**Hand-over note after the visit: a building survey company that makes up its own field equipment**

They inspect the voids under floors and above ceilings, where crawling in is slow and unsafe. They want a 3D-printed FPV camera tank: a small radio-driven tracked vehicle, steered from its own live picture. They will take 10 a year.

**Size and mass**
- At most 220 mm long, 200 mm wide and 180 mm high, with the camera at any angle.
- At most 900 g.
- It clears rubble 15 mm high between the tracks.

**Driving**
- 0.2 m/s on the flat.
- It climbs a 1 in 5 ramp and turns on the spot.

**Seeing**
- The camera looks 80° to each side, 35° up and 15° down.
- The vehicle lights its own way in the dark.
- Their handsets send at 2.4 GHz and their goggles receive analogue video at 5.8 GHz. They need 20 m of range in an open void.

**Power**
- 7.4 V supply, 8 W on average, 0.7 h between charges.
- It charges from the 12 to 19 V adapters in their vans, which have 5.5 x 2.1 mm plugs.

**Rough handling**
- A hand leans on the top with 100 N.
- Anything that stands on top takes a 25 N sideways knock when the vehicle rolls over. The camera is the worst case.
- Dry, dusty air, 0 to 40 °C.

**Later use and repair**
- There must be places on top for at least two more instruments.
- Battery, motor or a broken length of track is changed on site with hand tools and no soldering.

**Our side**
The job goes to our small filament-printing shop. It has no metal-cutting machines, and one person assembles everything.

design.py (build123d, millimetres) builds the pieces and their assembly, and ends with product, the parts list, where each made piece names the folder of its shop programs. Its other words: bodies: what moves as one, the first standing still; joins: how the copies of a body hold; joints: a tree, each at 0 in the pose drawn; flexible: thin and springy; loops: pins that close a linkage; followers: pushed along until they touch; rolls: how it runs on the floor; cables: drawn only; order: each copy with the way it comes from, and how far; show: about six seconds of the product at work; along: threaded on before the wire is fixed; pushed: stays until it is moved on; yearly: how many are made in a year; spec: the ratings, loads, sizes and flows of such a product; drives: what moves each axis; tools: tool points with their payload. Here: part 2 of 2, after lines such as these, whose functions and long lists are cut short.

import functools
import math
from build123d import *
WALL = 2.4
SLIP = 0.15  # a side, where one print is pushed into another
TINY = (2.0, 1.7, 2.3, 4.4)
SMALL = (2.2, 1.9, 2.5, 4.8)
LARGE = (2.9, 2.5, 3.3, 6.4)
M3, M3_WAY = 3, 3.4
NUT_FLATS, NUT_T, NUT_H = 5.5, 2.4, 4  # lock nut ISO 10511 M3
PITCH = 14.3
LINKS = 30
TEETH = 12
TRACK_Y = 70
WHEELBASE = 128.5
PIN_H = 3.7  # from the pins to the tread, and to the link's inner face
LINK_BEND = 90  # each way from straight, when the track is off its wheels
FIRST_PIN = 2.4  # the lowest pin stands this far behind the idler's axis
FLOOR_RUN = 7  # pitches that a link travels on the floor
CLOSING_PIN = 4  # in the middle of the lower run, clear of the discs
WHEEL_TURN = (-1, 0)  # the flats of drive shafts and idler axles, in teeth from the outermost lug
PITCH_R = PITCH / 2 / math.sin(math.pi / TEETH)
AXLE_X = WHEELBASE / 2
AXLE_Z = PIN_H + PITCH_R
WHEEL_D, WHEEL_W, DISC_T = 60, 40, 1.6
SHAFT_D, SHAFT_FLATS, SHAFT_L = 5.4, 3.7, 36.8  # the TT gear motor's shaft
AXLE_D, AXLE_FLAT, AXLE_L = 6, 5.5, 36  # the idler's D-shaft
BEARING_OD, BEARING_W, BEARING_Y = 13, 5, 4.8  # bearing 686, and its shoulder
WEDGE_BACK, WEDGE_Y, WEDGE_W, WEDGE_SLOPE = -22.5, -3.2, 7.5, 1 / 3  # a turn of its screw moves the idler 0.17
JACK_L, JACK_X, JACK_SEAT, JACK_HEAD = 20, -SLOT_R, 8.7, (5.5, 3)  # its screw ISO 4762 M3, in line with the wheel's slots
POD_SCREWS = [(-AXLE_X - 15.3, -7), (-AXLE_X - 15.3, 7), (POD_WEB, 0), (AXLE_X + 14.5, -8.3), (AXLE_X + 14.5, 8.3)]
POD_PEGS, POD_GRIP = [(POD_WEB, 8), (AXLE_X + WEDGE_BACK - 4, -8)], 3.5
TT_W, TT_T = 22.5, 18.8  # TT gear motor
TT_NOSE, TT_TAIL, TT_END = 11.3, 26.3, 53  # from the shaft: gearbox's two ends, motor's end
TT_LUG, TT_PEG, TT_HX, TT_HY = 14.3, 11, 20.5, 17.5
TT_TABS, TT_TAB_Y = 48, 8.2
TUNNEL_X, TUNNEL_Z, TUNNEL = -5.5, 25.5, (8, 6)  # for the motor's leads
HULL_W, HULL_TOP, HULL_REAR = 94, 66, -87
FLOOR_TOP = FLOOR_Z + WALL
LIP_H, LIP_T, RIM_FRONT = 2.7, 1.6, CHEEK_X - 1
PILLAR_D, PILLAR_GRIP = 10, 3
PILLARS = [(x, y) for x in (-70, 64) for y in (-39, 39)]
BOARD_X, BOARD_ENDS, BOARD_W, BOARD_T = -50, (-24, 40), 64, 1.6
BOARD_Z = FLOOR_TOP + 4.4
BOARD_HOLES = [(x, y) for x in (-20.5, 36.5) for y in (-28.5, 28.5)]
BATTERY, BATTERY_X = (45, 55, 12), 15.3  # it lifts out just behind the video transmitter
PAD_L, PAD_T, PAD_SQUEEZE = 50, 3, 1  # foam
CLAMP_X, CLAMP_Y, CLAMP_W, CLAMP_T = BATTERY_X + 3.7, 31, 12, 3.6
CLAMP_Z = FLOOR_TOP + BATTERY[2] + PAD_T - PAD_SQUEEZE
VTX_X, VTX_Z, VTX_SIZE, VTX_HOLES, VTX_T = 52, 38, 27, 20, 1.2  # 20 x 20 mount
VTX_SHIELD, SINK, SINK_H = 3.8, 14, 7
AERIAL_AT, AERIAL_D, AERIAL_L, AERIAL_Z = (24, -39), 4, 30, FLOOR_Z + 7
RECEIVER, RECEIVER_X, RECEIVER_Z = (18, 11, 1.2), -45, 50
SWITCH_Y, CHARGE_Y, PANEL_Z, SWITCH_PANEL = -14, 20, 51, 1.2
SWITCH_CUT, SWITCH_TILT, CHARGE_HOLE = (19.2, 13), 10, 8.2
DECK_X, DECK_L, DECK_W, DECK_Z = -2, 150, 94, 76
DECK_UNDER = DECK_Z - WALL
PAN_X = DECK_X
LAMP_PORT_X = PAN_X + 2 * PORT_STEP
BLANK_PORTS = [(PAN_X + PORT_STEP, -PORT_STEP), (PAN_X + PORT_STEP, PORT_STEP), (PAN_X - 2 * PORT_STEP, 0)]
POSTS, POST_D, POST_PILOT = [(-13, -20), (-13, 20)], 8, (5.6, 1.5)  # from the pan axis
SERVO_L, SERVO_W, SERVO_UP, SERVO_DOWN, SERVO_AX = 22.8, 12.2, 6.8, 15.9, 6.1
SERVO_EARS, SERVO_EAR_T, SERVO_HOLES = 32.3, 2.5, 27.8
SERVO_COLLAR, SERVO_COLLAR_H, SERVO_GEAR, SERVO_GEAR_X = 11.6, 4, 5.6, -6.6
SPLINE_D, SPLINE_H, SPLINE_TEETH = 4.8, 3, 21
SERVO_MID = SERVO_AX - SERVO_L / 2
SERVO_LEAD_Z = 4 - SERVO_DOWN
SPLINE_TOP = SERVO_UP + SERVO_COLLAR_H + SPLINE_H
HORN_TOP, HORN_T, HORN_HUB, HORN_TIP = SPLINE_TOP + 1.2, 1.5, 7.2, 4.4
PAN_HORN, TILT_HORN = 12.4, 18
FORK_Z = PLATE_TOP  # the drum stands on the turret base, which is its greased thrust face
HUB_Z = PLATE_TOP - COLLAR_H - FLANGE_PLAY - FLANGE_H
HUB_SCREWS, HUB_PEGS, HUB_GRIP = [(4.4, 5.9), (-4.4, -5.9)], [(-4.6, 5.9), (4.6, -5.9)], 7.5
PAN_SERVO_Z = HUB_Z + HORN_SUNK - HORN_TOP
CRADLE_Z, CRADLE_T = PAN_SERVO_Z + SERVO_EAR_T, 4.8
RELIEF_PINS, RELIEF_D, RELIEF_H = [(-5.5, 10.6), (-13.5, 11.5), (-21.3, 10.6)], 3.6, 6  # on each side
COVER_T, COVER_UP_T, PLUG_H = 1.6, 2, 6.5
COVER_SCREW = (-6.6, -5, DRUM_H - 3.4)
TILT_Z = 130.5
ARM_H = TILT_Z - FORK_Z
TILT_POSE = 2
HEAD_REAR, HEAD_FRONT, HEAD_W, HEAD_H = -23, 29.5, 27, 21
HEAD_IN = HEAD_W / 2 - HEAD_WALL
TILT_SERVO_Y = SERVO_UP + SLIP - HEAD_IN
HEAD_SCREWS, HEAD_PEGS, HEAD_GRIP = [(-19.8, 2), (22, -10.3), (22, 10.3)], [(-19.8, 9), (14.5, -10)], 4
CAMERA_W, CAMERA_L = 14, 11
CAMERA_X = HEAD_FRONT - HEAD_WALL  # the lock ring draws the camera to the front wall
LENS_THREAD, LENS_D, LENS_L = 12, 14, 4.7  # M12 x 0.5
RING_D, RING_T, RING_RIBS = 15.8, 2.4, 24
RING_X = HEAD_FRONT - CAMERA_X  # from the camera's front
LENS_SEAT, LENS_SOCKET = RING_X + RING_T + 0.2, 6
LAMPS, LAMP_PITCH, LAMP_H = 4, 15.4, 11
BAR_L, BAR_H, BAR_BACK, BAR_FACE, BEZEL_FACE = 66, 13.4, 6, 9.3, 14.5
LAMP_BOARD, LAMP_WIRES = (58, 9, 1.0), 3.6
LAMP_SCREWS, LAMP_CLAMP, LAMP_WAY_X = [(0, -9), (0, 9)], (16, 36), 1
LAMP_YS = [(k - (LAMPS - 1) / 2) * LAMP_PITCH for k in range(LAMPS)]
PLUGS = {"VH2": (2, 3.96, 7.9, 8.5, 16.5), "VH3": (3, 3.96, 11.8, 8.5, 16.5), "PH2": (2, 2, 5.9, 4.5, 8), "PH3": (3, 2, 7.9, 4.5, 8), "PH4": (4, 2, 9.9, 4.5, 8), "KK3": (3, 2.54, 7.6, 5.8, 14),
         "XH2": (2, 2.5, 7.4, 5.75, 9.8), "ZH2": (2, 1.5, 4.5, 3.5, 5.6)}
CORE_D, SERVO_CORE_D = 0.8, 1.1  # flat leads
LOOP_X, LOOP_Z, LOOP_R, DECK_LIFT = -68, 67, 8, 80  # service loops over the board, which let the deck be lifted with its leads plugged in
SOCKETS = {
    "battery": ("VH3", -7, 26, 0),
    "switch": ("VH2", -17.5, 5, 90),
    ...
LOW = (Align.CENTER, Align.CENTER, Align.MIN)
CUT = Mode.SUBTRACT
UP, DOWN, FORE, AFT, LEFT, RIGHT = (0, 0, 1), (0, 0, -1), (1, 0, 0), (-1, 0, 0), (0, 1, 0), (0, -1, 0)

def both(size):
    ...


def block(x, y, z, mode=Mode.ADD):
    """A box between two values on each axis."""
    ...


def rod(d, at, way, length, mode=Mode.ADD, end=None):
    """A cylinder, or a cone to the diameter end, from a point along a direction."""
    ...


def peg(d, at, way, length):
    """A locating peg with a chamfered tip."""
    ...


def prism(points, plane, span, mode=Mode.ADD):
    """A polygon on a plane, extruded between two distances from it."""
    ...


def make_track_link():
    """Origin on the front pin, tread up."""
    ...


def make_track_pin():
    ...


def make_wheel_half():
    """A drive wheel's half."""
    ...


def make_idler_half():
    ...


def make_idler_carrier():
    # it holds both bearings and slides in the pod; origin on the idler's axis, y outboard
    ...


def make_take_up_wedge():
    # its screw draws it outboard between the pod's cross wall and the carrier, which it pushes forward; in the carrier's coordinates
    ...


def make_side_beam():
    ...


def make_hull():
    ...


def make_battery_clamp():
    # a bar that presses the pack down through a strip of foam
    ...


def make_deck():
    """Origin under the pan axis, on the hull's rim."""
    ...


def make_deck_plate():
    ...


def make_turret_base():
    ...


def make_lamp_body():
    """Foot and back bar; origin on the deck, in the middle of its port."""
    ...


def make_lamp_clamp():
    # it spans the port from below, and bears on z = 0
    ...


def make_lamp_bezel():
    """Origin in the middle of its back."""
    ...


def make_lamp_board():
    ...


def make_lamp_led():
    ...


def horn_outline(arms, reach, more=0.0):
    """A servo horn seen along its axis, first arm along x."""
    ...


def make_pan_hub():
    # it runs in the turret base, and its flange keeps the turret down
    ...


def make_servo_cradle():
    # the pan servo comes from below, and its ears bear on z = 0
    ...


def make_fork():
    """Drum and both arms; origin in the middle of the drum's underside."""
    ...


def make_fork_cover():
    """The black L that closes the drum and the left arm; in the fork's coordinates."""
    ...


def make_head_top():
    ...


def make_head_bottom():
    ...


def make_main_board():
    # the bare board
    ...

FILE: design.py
# ================================================================ bought parts
def make_tt_gearbox():
    with BuildPart() as box:
        block((-TT_TAIL, TT_NOSE), both(TT_W), (0, TT_T))
        fillet(box.edges().filter_by(Axis.Z).group_by(Axis.X)[-1], 5)
        fillet(box.edges().filter_by(Axis.Z).group_by(Axis.X)[0], 1.5)
        chamfer(box.faces().sort_by(Axis.Z)[-1].edges() + box.faces().sort_by(Axis.Z)[0].edges(), 0.5)
        with Locations((TT_LUG - 3, 0, TT_T / 2)):
            Box(6, 5.4, 3)  # front lug
        with Locations((TT_LUG, 0, TT_T / 2)):
            Cylinder(2.7, 3)
            Cylinder(1.5, 4, mode=CUT)
        rod(9, (0, 0, TT_T), UP, 0.4)
        rod(4, (-TT_PEG, 0, 0), DOWN, 2)
        with Locations((-16, TT_W / 2 - 0.1, TT_T / 2), (-16, 0.1 - TT_W / 2, TT_T / 2)):
            Box(2, 1.8, 3)  # hooks for the strap
        for y in both(TT_HY):
            rod(3, (-TT_HX, y, 0), UP, TT_T, CUT)
        rod(SHAFT_D + 0.2, (0, 0, 0), UP, 2 * TT_T, CUT)
    return box.part


def make_tt_motor():
    """Origin on its axis, over the gearbox's shaft."""
    end = 1 - TT_END
    with BuildPart() as motor:
        with BuildSketch(Plane.YZ.offset(-TT_TAIL)):
            Circle(10.1)
            Rectangle(21, 15.1, mode=Mode.INTERSECT)
        extrude(amount=end + 2 + TT_TAIL)
        rod(10, (end + 2, 0, 0), AFT, 1)
        with Locations((-TT_TABS, 0, TT_TAB_Y), (-TT_TABS, 0, -TT_TAB_Y)):
            Box(0.4, 2.2, 2)  # solder tabs
    return motor.part


def make_motor_capacitor():
    """Its legs end on the motor's two tabs, on x = 0."""
    with BuildPart() as capacitor:
        with BuildLine() as legs:
            FilletPolyline((0, TT_TAB_Y), (8, TT_TAB_Y), (8, -TT_TAB_Y), (0, -TT_TAB_Y), radius=2)
        with BuildSketch(Plane((0, TT_TAB_Y, 0), z_dir=FORE)):
            Circle(0.25)
        sweep(path=legs.line)
        rod(5.5, (6.8, 0, 2), FORE, 2.4)
    return capacitor.part


def make_tt_strap():
    with BuildPart() as strap:
        block((-TT_END, -14), both(TT_W + 1.8), (TT_T / 2 - 2.7, TT_T / 2 + 2.7))
        block((1 - TT_END, 0), both(TT_W + 0.2), (0, TT_T), CUT)
        with Locations((-16, 0, TT_T / 2)):
            Box(2.4, TT_W + 4, 3.4, mode=CUT)
    return strap.part


def make_tt_shaft():
    """In the gearbox's coordinates."""
    middle = TT_T / 2
    with BuildPart() as shaft:
        with Locations((0, 0, middle)):
            Cylinder(SHAFT_D / 2, SHAFT_L)
        for way in (-1, 1):
            for side in (-1, 1):
                block((side * SHAFT_FLATS / 2, side * SHAFT_D), both(2 * SHAFT_D), (middle + way * (middle - 0.5), middle + way * SHAFT_L), CUT)
            rod(1.8, (0, 0, middle + way * SHAFT_L / 2), (0, 0, -way), 7, CUT)
    return shaft.part


def make_idler_axle():
    with BuildPart() as axle:
        Cylinder(AXLE_D / 2, AXLE_L)
        chamfer(axle.edges().filter_by(GeomType.CIRCLE), 0.3)
        block((AXLE_FLAT - AXLE_D / 2, AXLE_D), both(AXLE_D), both(AXLE_L), CUT)
    return axle.part


def make_bearing_ring(inside, outside):
    with BuildPart() as ring:
        Cylinder(outside / 2, BEARING_W, align=LOW)
        Cylinder(inside / 2, BEARING_W, align=LOW, mode=CUT)
    return ring.part


def make_servo_case():
    with BuildPart() as case:
        block((SERVO_AX - SERVO_L, SERVO_AX), both(SERVO_W), (-SERVO_DOWN, SERVO_UP))
        fillet(case.edges().filter_by(Axis.Z), 0.6)
        with BuildSketch():
            with Locations((SERVO_MID, 0)):
                RectangleRounded(SERVO_EARS, SERVO_W, 1)
                with GridLocations(SERVO_HOLES, 0, 2, 1):
                    Circle(1.05, mode=CUT)
        extrude(amount=SERVO_EAR_T)
        rod(SERVO_COLLAR, (0, 0, SERVO_UP), UP, SERVO_COLLAR_H)
        rod(SERVO_GEAR, (SERVO_GEAR_X, 0, SERVO_UP), UP, SERVO_COLLAR_H)
        rod(SPLINE_D + 0.1, (0, 0, SERVO_UP + SERVO_COLLAR_H), DOWN, 2, CUT)
        with Locations((SERVO_AX, 0, SERVO_LEAD_Z)):
            Box(3, 3.9, 1.7, mode=CUT)  # where the lead comes out
    return case.part


def spline(more=0.0):
    """The servo's 21-tooth spline in section."""
    return [((SPLINE_D / 2 + more - 0.25 * (k % 2)) * math.cos(k * math.pi / SPLINE_TEETH), (SPLINE_D / 2 + more - 0.25 * (k % 2)) * math.sin(k * math.pi / SPLINE_TEETH)) for k in range(2 * SPLINE_TEETH)]


def make_servo_output():
    with BuildPart() as output:
        rod(SPLINE_D, (0, 0, SPLINE_TOP - SPLINE_H - 2), UP, 2.4)
        prism(spline(), Plane.XY, (SPLINE_TOP - SPLINE_H + 0.4, SPLINE_TOP))
        rod(2, (0, 0, SPLINE_TOP), DOWN, 4, CUT)
    return output.part


def make_horn(arms, reach, holes, hole_d):
    """In the servo's coordinates."""
    with BuildPart() as horn:
        extrude(Pos(0, 0, HORN_TOP) * horn_outline(arms, reach), amount=HORN_T, dir=DOWN)
        rod(HORN_HUB, (0, 0, HORN_TOP), DOWN, HORN_TOP - SPLINE_TOP + SPLINE_H - 0.5)
        prism(spline(), Plane.XY, (0, SPLINE_TOP), CUT)
        rod(2.2, (0, 0, 0), UP, HORN_TOP, CUT)
        for r in holes:
            with PolarLocations(r, arms):
                Cylinder(hole_d / 2, HORN_TOP, align=LOW, mode=CUT)
    return horn.part


def make_camera_body():
    """Origin in the middle of its front; it looks along x."""
    with BuildPart() as camera:
        block((-CAMERA_L, 0), both(CAMERA_W), both(CAMERA_W))
        fillet(camera.edges().filter_by(Axis.X), 1)
        rod(LENS_THREAD, (0, 0, 0), AFT, LENS_SOCKET, CUT)
        block((-CAMERA_L - 2, -CAMERA_L), (-2, 4), (0.8, 3.6))  # socket with its plug
    return camera.part


def make_lens():
    with BuildPart() as lens:
        rod(LENS_D, (LENS_SEAT, 0, 0), FORE, LENS_L)
        chamfer(lens.edges().filter_by(GeomType.CIRCLE), 0.4)
        rod(LENS_THREAD, (LENS_SEAT, 0, 0), AFT, LENS_SEAT + LENS_SOCKET - 1)
        rod(10, (LENS_SEAT + LENS_L, 0, 0), AFT, 1.2, CUT, end=4.4)
        rod(4.4, (LENS_SEAT + LENS_L, 0, 0), AFT, 2.2, CUT)
    return lens.part


def make_lens_glass():
    with BuildPart() as glass:
        rod(4.4, (LENS_SEAT + LENS_L - 2.2, 0, 0), FORE, 1.5)
        fillet(glass.edges().filter_by(GeomType.CIRCLE).sort_by(Axis.X)[-1], 0.5)
    return glass.part


def make_lock_ring():
    with BuildPart() as ring:
        with BuildSketch(Plane.YZ.offset(RING_X)):
            Circle(RING_D / 2)
            with PolarLocations(RING_D / 2, RING_RIBS):
                Circle(0.55, mode=CUT)
            Circle(LENS_THREAD / 2, mode=CUT)
        extrude(amount=RING_T)
    return ring.part


def make_battery():
    with BuildPart() as pack:
        Box(*BATTERY, align=LOW)
        fillet(pack.edges().filter_by(Axis.Y), 2)
    return pack.part


def make_battery_pad():
    with BuildPart() as pad:
        block(both(CLAMP_W), both(PAD_L), (-PAD_T, 0))
    return pad.part


def make_heat_sink():
    with BuildPart() as sink:
        Box(SINK, SINK, 1.5, align=LOW)
        with GridLocations(0, (SINK - 0.8) / 6, 1, 7):
            Box(SINK, 0.8, SINK_H, align=LOW)
    return sink.part


def make_transmitter():
    with BuildPart() as vtx:
        with BuildSketch():
            RectangleRounded(VTX_SIZE, VTX_SIZE, 2)
            with GridLocations(VTX_HOLES, VTX_HOLES, 2, 2):
                Circle(1.1, mode=CUT)
        extrude(amount=VTX_T)
        block(both(13), both(15), (VTX_T, VTX_SHIELD))  # shield
        block((-13, -9), both(8), (VTX_T, VTX_T + 3))  # socket with its plug
        rod(2.4, (0, -11, VTX_T), UP, 2.2)  # aerial socket
    return vtx.part


def make_aerial():
    with BuildPart() as aerial:
        Cylinder(AERIAL_D / 2, AERIAL_L, align=LOW)
        fillet(aerial.edges().filter_by(GeomType.CIRCLE), 0.8)
    return aerial.part


def make_receiver():
    with BuildPart() as receiver:
        Box(*RECEIVER, align=LOW)
        block((-4, 2), both(6), (RECEIVER[2], RECEIVER[2] + 1))  # radio
        block((-8, -5), both(3), (RECEIVER[2], RECEIVER[2] + 4))  # ceramic aerial
    return receiver.part


def make_connector(kind):
    """A keyed socket with its plug in; pins along x."""
    _, _, long, wide, high = PLUGS[kind]
    with BuildPart() as connector:
        Box(long, wide, 0.7 * high, align=LOW)
        Box(long - 1, wide - 1.2, high, align=LOW)
        block(both(long / 3), (wide / 2 - 0.5, wide / 2), (0.25 * high, high), CUT)  # keyway
    return connector.part


def make_switch_housing():
    long, wide = SWITCH_CUT
    with BuildPart() as housing:
        Box(21, 15, 2, align=LOW)
        fillet(housing.edges().filter_by(Axis.Z), 1)
        chamfer(housing.faces().sort_by(Axis.Z)[-1].edges(), 0.5)
        block(both(long - 0.3), both(wide - 0.3), (-12.5, 0))
        for s in (-1, 1):  # snap wedges
            prism([(s * (long / 2 - 0.2), -0.8), (s * (long / 2 + 0.55), -2.9), (s * (long / 2 - 0.2), -8)], Plane.XZ, both(5.7))
        block(both(long - 2.3), both(wide - 1.7), (-4.6, 2), CUT)
        rod(1.3, (0, 0.4 - wide / 2, 1), LEFT, wide - 0.8, CUT)
        for x in (0, 7):
            block((x - 0.4, x + 0.4), both(4.8), (-20, -12.5))
    return housing.part


def make_switch_rocker():
    """Drawn off."""
    r, wide = SWITCH_CUT[0] / 2 - 1.3, SWITCH_CUT[1]
    rise = 1.3 + r * math.tan(math.radians(SWITCH_TILT))
    with BuildPart() as rocker:
        with BuildSketch(Plane.XZ):
            with Locations(Location((0, 1), SWITCH_TILT)):
                Circle(r)
                Polygon((0, 1.3), (-r, rise), (-r, -2), (r, -2), (r, rise), align=None, mode=Mode.INTERSECT)
        extrude(amount=wide / 2 - 1, both=True)
        rod(1.2, (0, 0.45 - wide / 2, 1), LEFT, wide - 0.9)
    return rocker.part


def make_charge_socket():
    with BuildPart() as socket:
        Cylinder(5, 2, align=LOW)
        rod(8, (0, 0, 0), DOWN, 8)
        rod(6.5, (0, 0, -8), DOWN, 5)
        rod(5.6, (0, 0, 2), DOWN, 10, CUT)
        rod(2, (0, 0, -8), UP, 8)
    return socket.part


def make_nut(d, flats, height):
    with BuildPart() as nut:
        with BuildSketch():
            RegularPolygon(flats / 2, 6, major_radius=False)
            Circle(d / 2, mode=CUT)
        extrude(amount=height)
    return nut.part


def make_lock_nut():
    with BuildPart() as nut:
        add(make_nut(M3, NUT_FLATS, NUT_T))
        rod(5.2, (0, 0, NUT_T), UP, NUT_H - NUT_T, end=4.4)
        rod(M3, (0, 0, 0), UP, NUT_H, CUT)
    return nut.part


def make_take_up_screw():
    with BuildPart() as screw:
        Cylinder(JACK_HEAD[0] / 2, JACK_HEAD[1], align=LOW)
        peg(M3, (0, 0, 0), DOWN, JACK_L)
        with BuildSketch(Plane.XY.offset(JACK_HEAD[1])):
            RegularPolygon(1.25, 6, major_radius=False)
        extrude(amount=-1.6, mode=CUT)
    return screw.part


def make_screw(d, length, head_d, head_h, point):
    """Pan head with a cross recess; the head bears on z = 0."""
    with BuildPart() as screw:
        Cylinder(head_d / 2, head_h, align=LOW)
        fillet(screw.edges().sort_by(Axis.Z)[-1], 0.4 * head_h)
        rod(d, (0, 0, 0), DOWN, length - point)
        rod(d, (0, 0, point - length), DOWN, point, end=max(d - point, 0.2 * d))
        with Locations((0, 0, head_h)):
            Box(0.55 * head_d, 0.22 * d, head_h, mode=CUT)
            Box(0.22 * d, 0.55 * head_d, head_h, mode=CUT)
    return screw.part


def make_tapping_screw(d, length):
    return make_screw(d, length, 1.9 * d, 0.83 * d, 0.8 * d)


# ================================================================ the lie of the tracks
def track_point(run, dip):
    """The pins' path: along the floor, round the drive wheel, through the sag of the upper run, round the idler."""
    wrap, sag_r = PITCH_R * (math.pi + dip), AXLE_X / math.sin(dip) - PITCH_R
    run %= WHEELBASE + 2 * wrap + 2 * dip * sag_r
    if run < WHEELBASE:
        return AXLE_X - run, PIN_H
    run -= WHEELBASE
    if run < wrap:
        return -AXLE_X - PITCH_R * math.sin(run / PITCH_R), AXLE_Z - PITCH_R * math.cos(run / PITCH_R)
    run -= wrap
    if run < 2 * dip * sag_r:
        return sag_r * math.sin(run / sag_r - dip), AXLE_Z + AXLE_X / math.tan(dip) - sag_r * math.cos(run / sag_r - dip)
    turn = (run - 2 * dip * sag_r) / PITCH_R - dip
    return AXLE_X + PITCH_R * math.sin(turn), AXLE_Z + PITCH_R * math.cos(turn)


def root(rising, low, high):
    for _ in range(40):
        middle = (low + high) / 2
        low, high = (middle, high) if rising(middle) < 0 else (low, middle)
    return low


@functools.cache
def lay_pins(first):
    """All pins of a track, from one that stands first behind the idler's axis, with the sag that closes the loop."""

    def walk(dip):
        run, pins = first, [track_point(first, dip)]
        for _ in range(LINKS):
            run = root(lambda s: math.dist(track_point(s, dip), pins[-1]) - PITCH, run, run + 1.5 * PITCH)
            pins.append(track_point(run, dip))
        return pins

    return walk(root(lambda dip: walk(dip)[-1][0] - (AXLE_X - first), 0.01, 0.4))


def headings(pins):
    """Each link's turn about y."""
    return [-math.degrees(math.atan2(b[1] - a[1], b[0] - a[0])) for a, b in zip(pins, pins[1:])]


PINS = lay_pins(FIRST_PIN)


def wheel_angle(axle_x):
    """A wheel stands so that a tooth gap holds the lug of the outermost pin."""
    x, z = max(PINS, key=lambda p: p[0] * axle_x)
    return math.degrees(math.atan2(z - AXLE_Z, x - axle_x)) + 360 / TEETH * WHEEL_TURN[axle_x > 0]


# ================================================================ places
def place(at, z_dir=UP, x_dir=None):
    return Location(Plane(at, x_dir=x_dir or (FORE if abs(z_dir[0]) < 0.9 else LEFT), z_dir=z_dir))


def radial(axle_x):
    turn = math.radians(wheel_angle(axle_x))
    return math.cos(turn), 0, math.sin(turn)


SIDES = (-1, 1)  # right, left
TRACKS = (("right", -1), ("left", 1))
WHEELS = [(x, s) for x in (-AXLE_X, AXLE_X) for s in SIDES]  # drive wheels, then idlers
OUTER_HALVES = [place((x, s * (TRACK_Y + WHEEL_W / 2), AXLE_Z), (0, -s, 0), radial(x)) for x, s in WHEELS]
INNER_HALVES = [place((x, s * (TRACK_Y - WHEEL_W / 2), AXLE_Z), (0, s, 0), radial(x)) for x, s in WHEELS]
SHAFTS = [place((x, s * TRACK_Y, AXLE_Z), (0, s, 0), radial(x)) for x, s in WHEELS]
MOTORS = [place((-AXLE_X, s * (TRACK_Y - TT_T / 2), AXLE_Z), (0, s, 0), AFT) for s in SIDES]
CARRIERS = [place((AXLE_X, s * TRACK_Y, AXLE_Z), (0, 0, s)) for s in SIDES]
BEARINGS = [place((AXLE_X, s * TRACK_Y + end * BEARING_Y, AXLE_Z), (0, end, 0)) for s in SIDES for end in SIDES]
TRACK_LINKS = [Location((x, s * TRACK_Y, z), (0, turn, 0)) for s in SIDES for (x, z), turn in zip(PINS[1:], headings(PINS))]
FORK = Location((PAN_X, 0, FORK_Z))
PAN_SERVO = Location((PAN_X, 0, PAN_SERVO_Z))
CRADLE = Location((PAN_X, 0, CRADLE_Z))
HEAD = Location((PAN_X, 0, TILT_Z), (0, TILT_POSE, 0))
TILT_SERVO = HEAD * place((0, TILT_SERVO_Y, 0), RIGHT)
TILT_OUTPUT = place((PAN_X, TILT_SERVO_Y, TILT_Z), RIGHT, DOWN)
CAMERA = HEAD * Location((CAMERA_X, 0, 0))
LAMP_BOARD_AT = place((LAMP_PORT_X + BAR_FACE, 0, DECK_Z + LAMP_H), FORE)
SWITCH = place((HULL_REAR, SWITCH_Y, PANEL_Z), AFT)


def sockets(kind):
    return [Location((BOARD_X + x, y, BOARD_Z + BOARD_T), (0, 0, turn)) for k, x, y, turn in SOCKETS.values() if k == kind]


if __name__ == "__main__":
    link, pin, wheel, beam, plate = make_track_link(), make_track_pin(), make_wheel_half(), make_side_beam(), make_deck_plate()
    gearbox, motor, strap, shaft, axle = make_tt_gearbox(), make_tt_motor(), make_tt_strap(), make_tt_shaft(), make_idler_axle()
    inner_ring, outer_ring = make_bearing_ring(AXLE_D, 8.2), make_bearing_ring(8.4, BEARING_OD)
    servo, output, led = make_servo_case(), make_servo_output(), make_lamp_led()
    idler, carrier, wedge = make_idler_half(), make_idler_carrier(), make_take_up_wedge()
    nut, jack, capacitor = make_lock_nut(), make_take_up_screw(), make_motor_capacitor()
    screw_2x6, screw_22x65, screw_22x95 = make_tapping_screw(TINY[0], 6), make_tapping_screw(SMALL[0], 6.5), make_tapping_screw(SMALL[0], 9.5)
    screw_2x7, screw_22x13 = make_tapping_screw(TINY[0], 7), make_tapping_screw(SMALL[0], 13)
    screw_29x95, screw_29x13 = make_tapping_screw(LARGE[0], 9.5), make_tapping_screw(LARGE[0], 13)
    plug = {kind: make_connector(kind) for kind in PLUGS}
    assembly = Compound(children=[
        Location((0, 0, 0)) * make_hull(),  # Hull-1
        *[Location((0, s * TRACK_Y, AXLE_Z)) * beam for s in SIDES],  # Side beam
        *[place((x, s * TRACK_Y + y, AXLE_Z - POD_GRIP), DOWN) * screw_22x95 for s in SIDES for x, y in POD_SCREWS],  # Beam screw
        *[at * gearbox for at in MOTORS],  # Drive gearbox
        *[at * Location((0, 0, TT_T / 2)) * motor for at in MOTORS],  # Drive motor
        *[at * strap for at in MOTORS],  # Motor strap
        *[Location((TT_TABS - AXLE_X + 0.2, s * TRACK_Y, AXLE_Z + 0.85)) * capacitor for s in SIDES],  # Motor capacitor
        *[at * Location((0, 0, -TT_T / 2)) * shaft for at in SHAFTS[:2]],  # Drive shaft
        *[at * axle for at in SHAFTS[2:]],  # Idler axle
        *[at * inner_ring for at in BEARINGS],  # Bearing inner ring
        *[at * outer_ring for at in BEARINGS],  # Bearing outer ring
        *[at * carrier for at in CARRIERS],  # Idler carrier
        *[at * wedge for at in CARRIERS],  # Take-up wedge
        *[at * place((JACK_X, JACK_SEAT, 0), LEFT) * jack for at in CARRIERS],  # Take-up screw
        *[at * place((JACK_X, WEDGE_Y + NUT_H / 2 + SLIP, 0), RIGHT, UP) * nut for at in CARRIERS],  # Take-up nut
        *[at * wheel for at in OUTER_HALVES[:2]],  # Outer wheel half
        *[at * wheel for at in INNER_HALVES[:2]],  # Inner wheel half
        *[at * idler for at in OUTER_HALVES[2:]],  # Outer idler half
        *[at * idler for at in INNER_HALVES[2:]],  # Inner idler half
        *[at * link for at in TRACK_LINKS],  # Track link
        *[at * Rot(90, 0, 0) * pin for at in TRACK_LINKS],  # Track pin
        Location((BOARD_X, 0, BOARD_Z)) * make_main_board(),  # Main board-1
        *[Location((BOARD_X + x, y, BOARD_Z + BOARD_T)) * screw_22x65 for x, y in BOARD_HOLES],  # Board screw
        *[at * plug["VH2"] for at in sockets("VH2")],  # Power connector
        *[at * plug["VH3"] for at in sockets("VH3")],  # Battery connector
        *[at * plug["PH2"] for at in sockets("PH2")],  # Two-pin connector
        *[at * plug["XH2"] for at in sockets("XH2")],  # Charge connector
        *[at * plug["ZH2"] for at in sockets("ZH2")],  # Lamp connector
        *[at * plug["PH3"] for at in sockets("PH3")],  # Video connector
        *[at * plug["PH4"] for at in sockets("PH4")],  # Receiver connector
        *[at * plug["KK3"] for at in sockets("KK3")],  # Servo connector
        Location((BATTERY_X, 0, FLOOR_TOP)) * make_battery(),  # Battery-1
        Location((CLAMP_X, 0, CLAMP_Z)) * make_battery_pad(),  # Battery pad-1
        Location((CLAMP_X, 0, CLAMP_Z)) * make_battery_clamp(),  # Battery clamp-1
        *[Location((CLAMP_X, s * CLAMP_Y, CLAMP_Z + CLAMP_T)) * screw_22x95 for s in SIDES],  # Clamp screw
        Location((VTX_X, 0, VTX_Z)) * make_transmitter(),  # Video transmitter-1
        Location((VTX_X, 0, VTX_Z + VTX_SHIELD)) * make_heat_sink(),  # Heat sink-1
        *[Location((VTX_X + x, y, VTX_Z + VTX_T)) * screw_2x6 for x in both(VTX_HOLES) for y in both(VTX_HOLES)],  # Transmitter screw
        Location((*AERIAL_AT, AERIAL_Z)) * make_aerial(),  # Video aerial-1
        place((RECEIVER_X, WALL - HULL_W / 2, RECEIVER_Z), LEFT) * make_receiver(),  # Receiver-1
        SWITCH * make_switch_housing(),  # Switch housing-1
        SWITCH * make_switch_rocker(),  # Switch rocker-1
        place((HULL_REAR, CHARGE_Y, PANEL_Z), AFT) * make_charge_socket(),  # Charge socket-1
        place((HULL_REAR + WALL, CHARGE_Y, PANEL_Z), FORE) * make_nut(8, 13, 4),  # Socket nut-1
        Location((DECK_X, 0, HULL_TOP)) * make_deck(),  # Deck-1
        *[place((x, y, HULL_TOP - LIP_H - PILLAR_GRIP), DOWN) * screw_29x95 for x, y in PILLARS],  # Deck screw
        *[Location((x, y, DECK_Z)) * plate for x, y in BLANK_PORTS],  # Deck plate
        Location((LAMP_PORT_X, 0, DECK_Z)) * make_lamp_body(),  # Lamp body-1
        Location((LAMP_PORT_X, 0, DECK_UNDER)) * make_lamp_clamp(),  # Lamp clamp-1
        *[place((LAMP_PORT_X + x, y, DECK_UNDER - WALL), DOWN) * screw_22x95 for x, y in LAMP_SCREWS],  # Lamp screw
        Location((LAMP_PORT_X + BAR_FACE, 0, DECK_Z + LAMP_H)) * make_lamp_bezel(),  # Lamp bezel-1
        LAMP_BOARD_AT * make_lamp_board(),  # Lamp board-1
        *[LAMP_BOARD_AT * Location((y, 0, LAMP_BOARD[2])) * led for y in LAMP_YS],  # Lamp LED
        Location((PAN_X, 0, DECK_Z)) * make_turret_base(),  # Turret base-1
        CRADLE * make_servo_cradle(),  # Servo cradle-1
        *[CRADLE * place((x, y, 0), DOWN) * screw_29x13 for x, y in POSTS],  # Cradle screw
        *[at * servo for at in (PAN_SERVO, TILT_SERVO)],  # Servo case
        *[at * output for at in (PAN_SERVO * Rot(0, 0, 90), TILT_OUTPUT)],  # Servo output
        *[PAN_SERVO * place((SERVO_MID + x, 0, 0), DOWN) * screw_2x7 for x in both(SERVO_HOLES)],  # Ear screw
        PAN_SERVO * Rot(0, 0, 90) * make_horn(2, PAN_HORN, [6, 8, 10], 1),  # Pan horn-1
        PAN_SERVO * Location((0, 0, HORN_TOP)) * make_screw(2, 4, 4, 1.6, 0.25),  # Spline screw-1
        Location((PAN_X, 0, HUB_Z)) * make_pan_hub(),  # Pan hub-1
        *[FORK * place((x, y, -HUB_GRIP), DOWN) * screw_22x13 for x, y in HUB_SCREWS],  # Hub screw
        FORK * make_fork(),  # Fork-1
        FORK * make_fork_cover(),  # Fork cover-1
        FORK * place(COVER_SCREW, AFT) * screw_22x95,  # Cover screw-1
        TILT_OUTPUT * make_horn(1, TILT_HORN, [8.6, 11.1, 13.6, 16.1], 1),  # Tilt horn-1
        HEAD * make_head_bottom(),  # Head bottom-1
        HEAD * make_head_top(),  # Head top-1
        *[HEAD * place((x, y, -HEAD_GRIP), DOWN) * screw_22x95 for x, y in HEAD_SCREWS],  # Head screw
        CAMERA * make_camera_body(),  # Camera body-1
        CAMERA * make_lens(),  # Lens-1
        CAMERA * make_lens_glass(),  # Lens glass-1
        CAMERA * make_lock_ring(),  # Lock ring-1
    ])


# ================================================================ product
def copies(name, *numbers):
    return [f"{name}-{n}" for n in numbers]


def printed(folder, colour):
    return {"folder": folder, "material": "PETG", "finish": colour}


def lens_thread(male, start, end):
    return [{"male": male, "d": LENS_THREAD, "pitch": 0.5, "from": [start, 0, 0], "to": [end, 0, 0]}]


def halves(kind, n):
    return [f"Outer {kind} half-{n}", f"Inner {kind} half-{n}"]


def step(put, way, travel):
    return {"put": [put] if isinstance(put, str) else put, "from": list(way), "travel": travel}

def gear_steps(n, s):
    """One side: the take-up, motor and idler with their wheels, and the beam that shuts them in."""
    inboard, outboard = (0, -s, 0), (0, s, 0)
    rings = lambda k: [f"Bearing inner ring-{k}", f"Bearing outer ring-{k}"]
    pressed = lambda kind: [step(half, way, 15) for half, way in zip(halves(kind, n), (outboard, inboard))]
    return [
        {"group": f"take-up {n}", "steps": [{"put": [f"Take-up wedge-{n}"]}, step(f"Take-up nut-{n}", (0, 0, s), 15), step(f"Take-up screw-{n}", outboard, 20)]},
        step(f"@take-up {n}", UP, 30),
        {"group": f"drive {n}", "steps": [
            {"put": [f"Drive gearbox-{n}", f"Drive motor-{n}", f"Motor strap-{n}", f"Drive shaft-{n}"]},
            step(f"Motor capacitor-{n}", FORE, 10),
            *pressed("wheel")]},
        step(f"@drive {n}", UP, 70),
        {"group": f"idler {n}", "steps": [
            {"put": [f"Idler carrier-{n}"]},
            step(rings(2 * n - 1), RIGHT, 10),
            step(rings(2 * n), LEFT, 10),
            step(f"Idler axle-{n}", outboard, 32),
            *pressed("idler")]},
        step(f"@idler {n}", UP, 70),
        step(f"Side beam-{n}", UP, 50),
        step(copies("Beam screw", *range((n - 1) * len(POD_SCREWS) + 1, n * len(POD_SCREWS) + 1)), DOWN, 40),
    ]


def track_steps(n):
    """The links are pinned into an open chain, which is laid round both wheels and closed by its last pin."""
    first, row = (n - 1) * LINKS, [(CLOSING_PIN + k) % LINKS + 1 for k in range(LINKS)]
    steps = [{"put": [f"Track link-{first + row[0]}"]}]
    for last, k in zip(row, row[1:]):
        (x0, z0), (x1, z1) = PINS[k - 1], PINS[k]
        steps += [step(f"Track link-{first + k}", ((z0 - z1) / PITCH, 0, (x1 - x0) / PITCH), 12), step(f"Track pin-{first + last}", LEFT, 40)]
    return [{"group": f"track chain {n}", "steps": steps}, {"put": [f"@track chain {n}"], "in_place": "wound"}, step(f"Track pin-{first + CLOSING_PIN}", LEFT, 40)]


def chain():
    """(pin, link, next link), half a track each way round from link 1; the last pin closes the loop."""
    ahead = [(k, k, k + 1) for k in range(1, LINKS // 2 + 1)]
    behind = [(k, k % LINKS + 1, k) for k in range(LINKS, LINKS // 2, -1)]
    return ahead + behind


def pin_at(k, s):
    return [PINS[k][0], s * TRACK_Y, PINS[k][1]]


def wrapped(angle):
    return (angle + 180) % 360 - 180


def track_joints(side, s):
    """Link 1 slides from the idler to the drive wheel; each other link hangs on a pin."""
    travel = {"name": f"{side} track", "type": "slide", "on": "hull", "moves": f"{side} link 1", "at": pin_at(1, s), "axis": AFT, "range": [0, FLOOR_RUN * PITCH]}
    drawn = [0] + headings(PINS)
    free = lambda a, b: [end - wrapped(drawn[b] - drawn[a]) for end in both(2 * LINK_BEND)]
    hinge = {"type": "hinge", "axis": LEFT, "limp": True}
    return [travel, *[{"name": f"{side} pin {k}", "on": f"{side} link {a}", "moves": f"{side} link {b}", "at": pin_at(k, s), "range": free(a, b), **hinge} for k, a, b in chain()[:-1]]]


def driven(links):
    """Joint values of both sides after the tracks have run forward by so many links."""
    wheel = links * 360 / TEETH
    turned = [0] + [now - drawn for now, drawn in zip(headings(lay_pins(FIRST_PIN + links * PITCH)), headings(PINS))]
    bends = {f"pin {k}": wrapped(turned[b] - turned[a]) for k, a, b in chain()[:-1]}
    return {f"{side} {joint}": value for side, _ in TRACKS for joint, value in {"drive": wheel, "idler": wheel, "track": links * PITCH, **bends}.items()}


def on(at, point, way=None):
    """A point, or with way a point and a direction, carried from a piece's coordinates into the product's."""
    spot = (at * Location(point)).position
    return [list(spot)] + ([list((at * Location(Vector(point) + Vector(way))).position - spot)] if way else [])


def lead(d, finish, *stations):
    """A cable through (point, direction) on the hull, or (body, point, direction)."""
    return {"d": d, "finish": finish, "through": [["hull", *at] if len(at) == 2 else list(at) for at in stations]}


def plug_end(use, pin):
    """Where a core enters its plug on the main board."""
    kind, x, y, turn = SOCKETS[use]
    pins, pitch, _, _, high = PLUGS[kind]
    off = (pin - (pins + 1) / 2) * pitch
    return (BOARD_X + x + (0 if turn else off), y + (off if turn else 0), BOARD_Z + BOARD_T + high), DOWN


def motor_leads(use, s):
    inboard = (0, -s, 0)
    tab = lambda side: ((TT_TABS - AXLE_X + 0.2, s * (TRACK_Y + side * TT_TAB_Y), AXLE_Z), FORE)
    onward = lambda off: [((TUNNEL_X + off, s * 48, TUNNEL_Z), inboard), ((off - 14, s * (36 - off), 32), (-0.7, -0.3 * s, 0.6)), ((off - 33, s * (29 - off), 42), AFT)]
    return [
        lead(1.1, RED, tab(1), ((TUNNEL_X + 1.5, s * (TRACK_Y - 1), 27), (0, -s, -0.2)), *onward(1.2), plug_end(use, 2)),
        lead(1.1, DARK, tab(-1), ((-9.5, s * (TRACK_Y - 7.4), 28), (0.6, -0.1 * s, -0.8)), ((TUNNEL_X - 1.2, s * (TRACK_Y - 12), 24.6), inboard), *onward(-1.2), plug_end(use, 1)),
    ]


def ribbon(use, colours, *stations, d=CORE_D):
    """A flat lead, one core for each pin of its plug, through (body, point, direction, the way from core to core)."""
    cores = []
    for pin, colour in enumerate(colours, 1):
        off = (pin - (len(colours) + 1) / 2) * (d + 0.05)
        cores.append(lead(d, colour, *[(body, list(Vector(at) + Vector(across) * off), way) for body, at, way, across in stations], plug_end(use, pin)))
    return cores


def turret_way(k):
    """The tilt (k = -1) or camera lead (1): behind the tilt servo, through trunnion, left arm and hub, round a slack loop, and through the relief pins."""
    window, weave = HUB_Z + 4.6, RELIEF_D / 2 + SERVO_CORE_D / 2
    return [
        ("head", *on(HEAD, (5, HEAD_IN - 0.68, 1.8 * k), AFT), UP),
        ("turret", *on(FORK, (1.4 * k, 14.7, ARM_H + 1.4 * k - 0.5), (-0.3, 1, -0.4)), (0.6, 0, 0.8)),
        ("turret", *on(FORK, (1.8 * k - 0.3, 17.7 - 0.6 * k, ARM_H - 6), DOWN), FORE),
        ("turret", *on(FORK, (0, 17.1 - 0.6 * k, ARM_H - 12.5), DOWN), FORE),
        ("turret", *on(FORK, (0, 17.1 - 0.6 * k, 26), DOWN), FORE),
        ("turret", *on(FORK, (0, 9, 16.5 + k), (0, -1, -0.5)), FORE),
        ("turret", *on(FORK, (0, -k, 7), DOWN), FORE),
        ("turret", (PAN_X + 9, -k, window), FORE, UP),
        ("turret", (PAN_X + 15, -k, window), FORE, UP),
        ("hull", (34, -5 * k, 59), (0, -0.4 * k, -1), FORE),
        ("hull", (20, -12 * k, CRADLE_Z - 2.4), AFT, DOWN),
        *[("hull", *on(CRADLE, (x, -k * (y + side * weave), -2.4), AFT), DOWN) for (x, y), side in zip(RELIEF_PINS, (1, -1, 1))],
    ]


def service_loop(s, out, back):
    """A flat lead from the deck runs aft at y = s * out, turns under the deck, and comes forward at y = s * back."""
    return [
        ("hull", (-44, s * (out - 2), LOOP_Z - 4), (-1, 0.3 * s, 0.5), DOWN),
        ("hull", (LOOP_X, s * out, LOOP_Z), AFT, DOWN),
        ("hull", (LOOP_X - LOOP_R, s * (out + back) / 2, LOOP_Z), (0, -s, 0), DOWN),
        ("hull", (LOOP_X, s * back, LOOP_Z), FORE, DOWN),
    ]


RED, DARK, YELLOW = "red plastic", "black plastic", "yellow plastic"
SERVO_CORES = ("brown plastic", RED, "orange plastic")
GREY, BLACK = "#9aa3b8 plastic", "#1d1f1e plastic"
TT = "TT gear motor 1:120, 3-6 V, 80 rpm, shaft on both sides"
SERVO = "hobby servo micro 13 g, metal gears, 0.18 N m"
CAM = "FPV camera 14 x 14, 5 V 0.5 W, M12 lens 2.1 mm"
ROCKER = "rectangular rocker switch 21 x 15, cut-out 19.2 x 13, 1-pole, 10 A"
HEAD_UP = (math.sin(math.radians(TILT_POSE)), 0, math.cos(math.radians(TILT_POSE)))
HEAD_DOWN = tuple(-v for v in HEAD_UP)
CAMERA_COPIES = ["Camera body-1", "Lens-1", "Lens glass-1", "Lock ring-1"]
CONNECTORS = ["Power connector-1", "Battery connector-1", *copies("Two-pin connector", 1, 2), "Charge connector-1", "Lamp connector-1", *copies("Video connector", 1, 2), "Receiver connector-1", *copies("Servo connector", 1, 2)]

product = {
    "name": "Printed FPV camera tank",
    "yearly": 10,
    "pieces": {
        "Hull": printed("hull", BLACK),
        "Side beam": printed("side_beam", GREY),
        "Outer wheel half": printed("wheel_half", GREY),
        "Inner wheel half": printed("wheel_half", BLACK),
        "Outer idler half": printed("idler_half", GREY),
        "Inner idler half": printed("idler_half", BLACK),
        "Track link": printed("track_link", "#2a2d2b plastic"),
        "Track pin": {"bought": "PETG filament 1.75, cut to 34", "material": "PETG", "finish": BLACK, "grams": 0.1},
        "Idler axle": {"bought": "stainless steel D-shaft 6 h8 x 36, 5.5 over the flat", "material": "stainless steel 303", "finish": "stainless steel", "grams": 7.7},
        "Idler carrier": printed("idler_carrier", BLACK),
        "Take-up wedge": printed("take_up_wedge", BLACK),
        "Battery clamp": printed("battery_clamp", GREY),
        "Deck": printed("deck", GREY),
        "Deck plate": printed("deck_plate", BLACK),
        "Turret base": printed("turret_base", GREY),
        "Lamp body": printed("lamp_body", BLACK),
        "Lamp bezel": printed("lamp_bezel", GREY),
        "Lamp clamp": printed("lamp_clamp", GREY),
        "Servo cradle": printed("servo_cradle", GREY),
        "Pan hub": printed("pan_hub", GREY),
        "Fork": printed("fork", GREY),
        "Fork cover": printed("fork_cover", BLACK),
        "Head bottom": printed("head_bottom", BLACK),
        "Head top": printed("head_top", BLACK),
        "Main board": {"folder": "main_board", "material": "FR4", "finish": "green plastic"},
        "Lamp board": {"folder": "lamp_board", "material": "FR4", "finish": "black plastic"},
        "Drive gearbox": {"bought": TT, "material": "abs", "finish": "yellow plastic", "grams": 11},
        "Drive motor": {"bought": TT, "material": "zinc steel", "finish": "zinc steel", "grams": 17},
        "Motor strap": {"bought": TT, "material": "pc", "finish": "clear", "grams": 0.4, "flexible": True},
        "Drive shaft": {"bought": TT, "material": "nylon", "finish": "white plastic", "grams": 1.0},
        "Motor capacitor": {"bought": "ceramic disc capacitor 100 nF 50 V", "material": "ceramic", "finish": "orange plastic", "grams": 0.15},
        "Bearing inner ring": {"bought": "BEARING 686"},
        "Bearing outer ring": {"bought": "BEARING 686"},
        "Servo case": {"bought": SERVO, "material": "pa6, glass-filled", "finish": "black plastic", "grams": 12.7},
        "Servo output": {"bought": SERVO, "material": "brass", "finish": "brass", "grams": 0.7, "threads": [{"male": False, "d": 2, "pitch": 0.4, "from": [0, 0, SPLINE_TOP], "to": [0, 0, SPLINE_TOP - 4]}]},
        "Pan horn": {"bought": "double-arm horn for a 21-tooth 4.8 mm spline", "material": "PA6", "finish": "white plastic", "grams": 0.4},
        "Tilt horn": {"bought": "single-arm horn for a 21-tooth 4.8 mm spline", "material": "PA6", "finish": "white plastic", "grams": 0.4},
        "Camera body": {"bought": CAM, "material": "ABS", "finish": "black plastic", "grams": 3.5, "threads": lens_thread(False, 0, -LENS_SOCKET)},
        "Lens": {"bought": CAM, "material": "aluminium", "finish": "black plastic", "grams": 3, "threads": lens_thread(True, LENS_SEAT, 1 - LENS_SOCKET)},
        "Lens glass": {"bought": CAM, "material": "glass", "finish": "clear", "grams": 0.1},
        "Lock ring": {"bought": CAM, "material": "ABS", "finish": "black plastic", "grams": 0.3, "threads": lens_thread(False, RING_X, RING_X + RING_T)},
        "Lamp LED": {"bought": "LED 5730 white, 3 V 60 mA 0.18 W", "material": "epoxy", "finish": "#dfe860 plastic", "grams": 0.05},
        "Battery": {"bought": "lithium polymer battery pack 2S 7.4 V 1200 mAh, with protection board, balancer and 10k thermistor, three leads", "material": "lithium polymer", "finish": "#2458b0 plastic", "grams": 66},
        "Battery pad": {"bought": "self-adhesive foam strip 12 x 3, cut to 50", "material": "EPDM foam", "finish": "black rubber", "grams": 0.25},
        "Heat sink": {"bought": "aluminium heat sink 14 x 14 x 7 with thermal tape", "material": "aluminium", "finish": "aluminium", "grams": 2},
        "Video transmitter": {"bought": "5.8 GHz video transmitter module 200 mW, 5 V 1.5 W, 20 x 20 mount", "material": "FR4", "finish": "black plastic", "grams": 6},
        "Video aerial": {"bought": "5.8 GHz sleeve dipole aerial with U.FL lead", "material": "PVC", "finish": "black plastic", "grams": 1.2},
        "Receiver": {"bought": "2.4 GHz serial radio receiver module with ceramic aerial, 5 V 0.25 W", "material": "FR4", "finish": "blue plastic", "grams": 1.2},
        "Switch housing": {"bought": ROCKER, "material": "pa66", "finish": "black plastic", "grams": 3},
        "Switch rocker": {"bought": ROCKER, "material": "pa66", "finish": "black plastic", "grams": 1},
        "Charge socket": {"bought": "JACK 5.5x2.1"},
        "Socket nut": {"bought": "ISO4035 M8x1"},
        "Power connector": {"bought": "JST VH socket and plug, 2 pins, 10 A", "material": "PA6", "finish": "white plastic", "grams": 1.2},
        "Battery connector": {"bought": "JST VH socket and plug, 3 pins, 10 A", "material": "PA6", "finish": "white plastic", "grams": 1.7},
        "Two-pin connector": {"bought": "JST PH socket and plug, 2 pins, 2 A", "material": "PA6", "finish": "white plastic", "grams": 0.25},
        "Charge connector": {"bought": "JST XH socket and plug, 2 pins, 3 A", "material": "PA6", "finish": "white plastic", "grams": 0.45},
        "Lamp connector": {"bought": "JST ZH socket and plug, 2 pins, 1 A", "material": "PA6", "finish": "white plastic", "grams": 0.15},
        "Video connector": {"bought": "JST PH socket and plug, 3 pins, 2 A", "material": "PA6", "finish": "white plastic", "grams": 0.3},
        "Receiver connector": {"bought": "JST PH socket and plug, 4 pins, 2 A", "material": "PA6", "finish": "white plastic", "grams": 0.4},
        "Servo connector": {"bought": "KK 2.54 socket and plug, 3 pins, 3 A", "material": "PA6", "finish": "white plastic", "grams": 0.6},
        "Take-up screw": {"bought": f"ISO4762 M3x{JACK_L}"},
        "Take-up nut": {"bought": "ISO10511 M3"},
        "Spline screw": {"bought": "ISO7045 M2x4"},
        "Transmitter screw": {"bought": "TAPPING 2x6"},
        "Ear screw": {"bought": "TAPPING 2x7"},
        "Board screw": {"bought": "TAPPING 2.2x6.5"},
        **{name: {"bought": "TAPPING 2.2x9.5"} for name in ("Beam screw", "Clamp screw", "Lamp screw", "Cover screw", "Head screw")},
        "Hub screw": {"bought": "TAPPING 2.2x13"},
        "Deck screw": {"bought": "TAPPING 2.9x9.5"},
        "Cradle screw": {"bought": "TAPPING 2.9x13"},
    },
    "bodies": {
        "hull": ["Hull-1"],
        "right drive wheel": ["Drive shaft-1", *halves("wheel", 1)],
        "left drive wheel": ["Drive shaft-2", *halves("wheel", 2)],
        "right idler": ["Idler axle-1", *copies("Bearing inner ring", 1, 2), *halves("idler", 1)],
        "left idler": ["Idler axle-2", *copies("Bearing inner ring", 3, 4), *halves("idler", 2)],
        "turret": ["Fork-1", "Fork cover-1", "Cover screw-1", "Pan hub-1", "Pan horn-1", "Spline screw-1", "Tilt horn-1", *copies("Servo output", 1, 2), *copies("Hub screw", 1, 2)],
        "head": ["Head bottom-1", "Head top-1", "Servo case-2", *CAMERA_COPIES, *copies("Head screw", 1, 2, 3)],
        "rocker": ["Switch rocker-1"],
        **{f"{side} link {k}": [f"Track link-{first + k}", f"Track pin-{first + k}"] for side, first in (("right", 0), ("left", LINKS)) for k in range(1, LINKS + 1)},
    },
    "joins": [
        *[[f"Track pin-{n}", f"Track link-{n}", "press"] for n in range(1, 2 * LINKS + 1)],
        *[[half, f"{shaft}-{n}", "press"] for kind, shaft in (("wheel", "Drive shaft"), ("idler", "Idler axle")) for n in (1, 2) for half in halves(kind, n)],
        *[[f"Bearing outer ring-{n}", f"Idler carrier-{(n + 1) // 2}", "press"] for n in range(1, 5)],
        *[[copy, "Deck-1", "glue"] for copy in (*copies("Deck plate", 1, 2, 3), "Turret base-1")],
        ["Lamp bezel-1", "Lamp body-1", "glue"],
        *[[copy, "Lamp board-1", "solder"] for copy in copies("Lamp LED", 1, 2, 3, 4)],
        *[[copy, "Main board-1", "solder"] for copy in CONNECTORS],
        *[[f"Motor capacitor-{n}", f"Drive motor-{n}", "solder"] for n in (1, 2)],
        ["Lens glass-1", "Lens-1", "glue"],
        ["Receiver-1", "Hull-1", "glue"],  # double-sided tape
        ["Heat sink-1", "Video transmitter-1", "glue"],  # thermal tape
        ["Battery pad-1", "Battery clamp-1", "glue"],
        ["Video aerial-1", "Hull-1", "glue"],
        ["Switch housing-1", "Hull-1", "snap"],
    ],
    "joints": [
        *[{"name": name, "type": "hinge", "on": "hull", "moves": body, "at": [x, s * TRACK_Y, AXLE_Z], "axis": LEFT}
          for name, body, (x, s) in zip(("right drive", "left drive", "right idler", "left idler"), ("right drive wheel", "left drive wheel", "right idler", "left idler"), WHEELS)],
        {"name": "pan", "type": "hinge", "on": "hull", "moves": "turret", "at": [PAN_X, 0, FORK_Z], "axis": UP, "range": [-90, 90]},
        {"name": "tilt", "type": "hinge", "on": "turret", "moves": "head", "at": [PAN_X, 0, TILT_Z], "axis": RIGHT, "range": [TILT_POSE - 20, TILT_POSE + 40]},
        {"name": "power", "type": "hinge", "on": "hull", "moves": "rocker", "at": on(SWITCH, (0, 0, 1))[0], "axis": on(SWITCH, (0, 0, 1), LEFT)[1], "range": [0, 2 * SWITCH_TILT]},
        *track_joints("right", -1),
        *track_joints("left", 1),
    ],
    "loops": [{"between": [f"{side} link {a}", f"{side} link {b}"], "at": pin_at(k, s), "axis": LEFT} for k, a, b in chain()[-1:] for side, s in TRACKS],
    "followers": [
        {"joint": "right track", "between": ["Track link-9", "Outer wheel half-1"], "pushed": True},
        {"joint": "left track", "between": ["Track link-39", "Outer wheel half-2"], "pushed": True},
        {"joint": "right idler", "between": ["Outer idler half-1", "Track link-1"], "pushed": True},
        {"joint": "left idler", "between": ["Outer idler half-2", "Track link-31"], "pushed": True},
    ],
    # the wheels roll on their tracks, and each side has its own motor, so that it steers by skidding
    "rolls": {"along": FORE, "wheels": [["right drive", "Outer wheel half-1"], ["left drive", "Outer wheel half-2"], ["right idler", "Outer idler half-1"], ["left idler", "Outer idler half-2"]], "driven_by": "right drive"},
    "drives": [
        {"joint": "right drive", "by": ["Drive gearbox-1", "Drive shaft-1"], "rated": 0.04, "peak": 0.17, "speed": 480},
        {"joint": "left drive", "by": ["Drive gearbox-2", "Drive shaft-2"], "rated": 0.04, "peak": 0.17, "speed": 480},
        {"joint": "pan", "by": ["Servo case-1", "Servo output-1"], "rated": 0.06, "peak": 0.18, "speed": 600},
        {"joint": "tilt", "by": ["Servo case-2", "Servo output-2"], "rated": 0.06, "peak": 0.18, "speed": 600},
    ],
    "tools": [{"on": "Lens-1", "at": on(HEAD, (HEAD_FRONT + RING_T + LENS_L, 0, 0))[0], "payload_kg": 0.01}],
    # Supply
    #   7.4 V, 4 A at the peak: battery, fuse on the main board, rocker switch. The switch is the stop: it cuts every drive.
    #     Both track motors by a dual H-bridge that is pulsed to 6 V and limits each to 1.1 A; a 0.5 A resettable fuse drops a stalled one.
    #     Red and black leads through the pods' tunnels, and 100 nF across each motor's tabs.
    #   12 to 19 V, 0.6 A, from any mains adapter at the charge socket: a blocking diode and a damping capacitor, then the main board's charger, 8.4 V and 0.67 A,
    #     which reads the pack's thermistor (white lead) and joins between fuse and switch.
    #   5 V, 3 A, from the main board's converter: pan and tilt servos (0.8 A each, flat leads with their pulse and their own
    #     potentiometers), lamps (0.15 A, by a transistor), receiver (0.05 A; serial to the controller, which stops the tracks without it).
    #   5 V filtered, 0.4 A: camera and video transmitter; the video signal crosses the main board from one plug to the other.
    #   3.3 V, 0.02 A: controller. There are no brakes, encoders or fans.
    "cables": [
        *motor_leads("right motor", -1),
        *motor_leads("left motor", 1),
        *[lead(1.6, colour, ((x, BATTERY[1] / 2, FLOOR_TOP + 6), LEFT), ((x - 1, 35 + x, 34 + x), UP), ((-12, 34 + x, 48), AFT), ((-52 + 1.6 * x, 27 + x / 2, 54 - x), (-1, -0.3, 0)), plug_end("battery", pin))
          for colour, x, pin in ((RED, 0, 1), (DARK, 2.4, 2), ("white plastic", 4.8, 3))],
        *[lead(1.6, RED, on(SWITCH, (tab, 0, -20), DOWN), ((-48, y - 8, z), LEFT), ((-56, y, z), AFT), plug_end("switch", pin)) for tab, pin, y, z in ((0, 1, 3, 54), (7, 2, 10, 57))],
        *[lead(1.1, colour, ((HULL_REAR + 13, CHARGE_Y + y, PANEL_Z), FORE), ((-58, 17 + y, 39), FORE), ((-40, 24 + y, 38), FORE), ((-27, 24 + y, 43), (1, -0.4, 0)), plug_end("charge", pin))
          for colour, y, pin in ((RED, -1, 1), (DARK, 1, 2))],
        *ribbon("receiver", (DARK, RED, YELLOW, "green plastic"), ("hull", (RECEIVER_X + 7, WALL + RECEIVER[2] - HULL_W / 2, RECEIVER_Z), LEFT, DOWN), ("hull", (-47, -32, 47), (-1, 0.4, -0.3), DOWN)),
        *ribbon("video", (DARK, RED, YELLOW), ("hull", (VTX_X - 13, 0, VTX_Z + 2.7), AFT, LEFT), ("hull", (22, -13, 41), (-1, -0.3, -0.1), LEFT), ("hull", (-12, -14, 39), AFT, LEFT),
                ("hull", (-25, -18, 40), (-1, -0.4, 0), LEFT)),
        lead(1.1, DARK, ((VTX_X, -11, VTX_Z + 3.4), (0, -1, 0.6)), ((33, -34, 61), (-1, -0.6, 0.1)), ((*AERIAL_AT, AERIAL_Z + AERIAL_L), DOWN)),
        *[lead(1.0, colour, ((LAMP_PORT_X + BAR_FACE, y, DECK_Z + LAMP_H), AFT), ((LAMP_PORT_X + LAMP_WAY_X, y, DECK_Z + 2), DOWN), ((LAMP_PORT_X + LAMP_WAY_X, y, DECK_UNDER - WALL - 1), DOWN),
               ((40, 20 + y, 60), (-0.7, 0.7, 0)), ((-15, 34 + y, 62), AFT), ((-54, 37 + y, 69), AFT), ((-61, 34 + y, 63), (0, -0.4, -1)), ((-54, 27 + y, 58), (1, -0.5, 0)),
               ((-33, 21 + y, 46), (0.6, -0.1, -1)), plug_end("lamp", pin)) for colour, y, pin in ((RED, -LAMP_WIRES / 2, 1), (DARK, LAMP_WIRES / 2, 2))],
        *ribbon("pan", SERVO_CORES, ("hull", *on(PAN_SERVO, (SERVO_AX - 1.5, 0, SERVO_LEAD_Z), FORE), RIGHT), ("hull", (10.8, 7, 39.5), LEFT, FORE), ("hull", (3, 14, 41), AFT, LEFT),
                ("hull", (-30, 15, 43), AFT, LEFT), ("hull", (-60, 15, 46), AFT, LEFT), ("hull", (-67, 15, 53), UP, LEFT), ("hull", (-60, 15, 60), FORE, LEFT),
                ("hull", (-36, 10.4, 52), (1, -0.2, -0.8), LEFT), d=SERVO_CORE_D),
        *ribbon("tilt", SERVO_CORES, ("head", *on(TILT_SERVO, (SERVO_AX - 1.5, 0, SERVO_LEAD_Z), FORE), UP),
                *[("head", *on(HEAD * Location((12.4, HEAD_IN - 4.5, -1.8), (0, 0, turn)), (0, -3.8, 0), FORE), UP) for turn in range(0, 181, 45)],
                *turret_way(-1), *service_loop(1, 22, 6), ("hull", (-36, 0.6, 56), (1, -0.2, -1), LEFT), d=SERVO_CORE_D),
        *ribbon("camera", (DARK, RED, YELLOW), ("head", *on(CAMERA, (-CAMERA_L - 2, 2.5, 2.2), AFT), UP), ("head", *on(HEAD, (10.8, 7, 2), (-0.1, 1, 0)), UP), *turret_way(1),
                *service_loop(-1, 24, 8), ("hull", (-36, -8, 54), (1, 0, -1), LEFT)),
    ],
    # each lead is laid in, plug first, before the piece that covers it; the deck's four are plugged in while it is held above the hull
    "order": [
        {"put": ["Hull-1"]},
        *gear_steps(1, -1),
        *gear_steps(2, 1),
        *track_steps(1),
        *track_steps(2),
        {"group": "main board", "steps": [{"put": ["Main board-1"]}, step(CONNECTORS, UP, 10)]},
        step("@main board", UP, 50),
        step(copies("Board screw", 1, 2, 3, 4), UP, 50),
        step(["Switch housing-1", "Switch rocker-1"], AFT, 25),
        step("Charge socket-1", AFT, 20),
        step("Socket nut-1", FORE, 14),
        step("Video transmitter-1", UP, 30),
        step(copies("Transmitter screw", 1, 2, 3, 4), UP, 30),
        step("Heat sink-1", UP, 30),
        step("Video aerial-1", UP, 45),
        {"put": ["Receiver-1"], "path": [[0, 5, 0], [0, 0, 30]]},
        step("Battery-1", UP, 50),
        {"group": "battery clamp", "steps": [{"put": ["Battery clamp-1"]}, step("Battery pad-1", DOWN, 5)]},
        step("@battery clamp", UP, 40),
        step(copies("Clamp screw", 1, 2), UP, 45),
        {"group": "turret", "steps": [
            {"put": ["Fork-1"]},
            {"put": ["Tilt horn-1"], "path": [[0, 8, 0], [0, 0, 40]]},
            {"put": ["Servo case-2", "Servo output-2"], "path": [[0, 5.2, 0], [0, 0, 30]]},
            {"put": ["Fork cover-1"], "path": [[0, 0, PLUG_H + 0.5], [-40, 0, 0]]},
            step("Cover screw-1", AFT, 20),
            {"put": ["Head bottom-1"], "path": [[9.5 * v for v in HEAD_DOWN], [60, 0, 0]]},
            step(CAMERA_COPIES, HEAD_UP, 25),
            step("Head top-1", HEAD_UP, 25),
            step(copies("Head screw", 1, 2, 3), HEAD_DOWN, 20)]},
        {"group": "lamp board", "steps": [{"put": ["Lamp board-1"]}, step(copies("Lamp LED", 1, 2, 3, 4), FORE, 5)]},
        {"group": "lamp bezel", "steps": [{"put": ["Lamp bezel-1"]}, step("@lamp board", AFT, 10)]},
        {"group": "lamp bar", "steps": [{"put": ["Lamp body-1"]}, step("@lamp bezel", FORE, 20)]},
        {"group": "pan drive", "steps": [
            {"put": ["Servo cradle-1"]},
            step(["Servo case-1", "Servo output-1"], DOWN, 25),
            step(copies("Ear screw", 1, 2), DOWN, 25),
            step("Pan horn-1", UP, 10),
            step("Spline screw-1", UP, 10)]},
        {"group": "deck", "steps": [
            {"put": ["Deck-1"]},
            step([*copies("Deck plate", 1, 2, 3), "Turret base-1"], UP, 10),
            step("@lamp bar", UP, 10),
            step("Lamp clamp-1", DOWN, 15),
            step(copies("Lamp screw", 1, 2), DOWN, 15),
            step("Pan hub-1", DOWN, 40),
            step("@turret", UP, 20),
            step(copies("Hub screw", 1, 2), DOWN, 30),
            step("@pan drive", DOWN, 30),
            step(copies("Cradle screw", 1, 2), DOWN, 20)]},
        step("@deck", UP, DECK_LIFT),
        step(copies("Deck screw", 1, 2, 3, 4), DOWN, 60),
    ],
    "show": [
        {"move": {"power": 2 * SWITCH_TILT}, "seconds": 0.2},
        {"light": True, "seconds": 0.3},
        *[{"move": driven(k / 3), "seconds": 0.08, "steady": True} for k in range(1, 3 * FLOOR_RUN + 1)],
        {"move": {"pan": 85, "tilt": 38}, "seconds": 0.9},
        {"move": {"pan": -85, "tilt": -16}, "seconds": 1.4},
        {"move": {"pan": 0, "tilt": 0}, "seconds": 0.8},
        *[{"move": driven(k / 3), "seconds": 0.07, "steady": True} for k in range(3 * FLOOR_RUN - 1, -1, -1)],
    ],
    "spec": {
        "size": [196, 180, 142],
        "grams": 705,
        "volts": 7.4,
        "watts": 8,
        "run_hours": 0.7,
        "loads": [{"on": "Deck-1", "newtons": 100, "way": DOWN}, {"on": "Head top-1", "newtons": 25, "way": LEFT}],  # a hand that leans on it, and a knock as it rolls over
    },
}
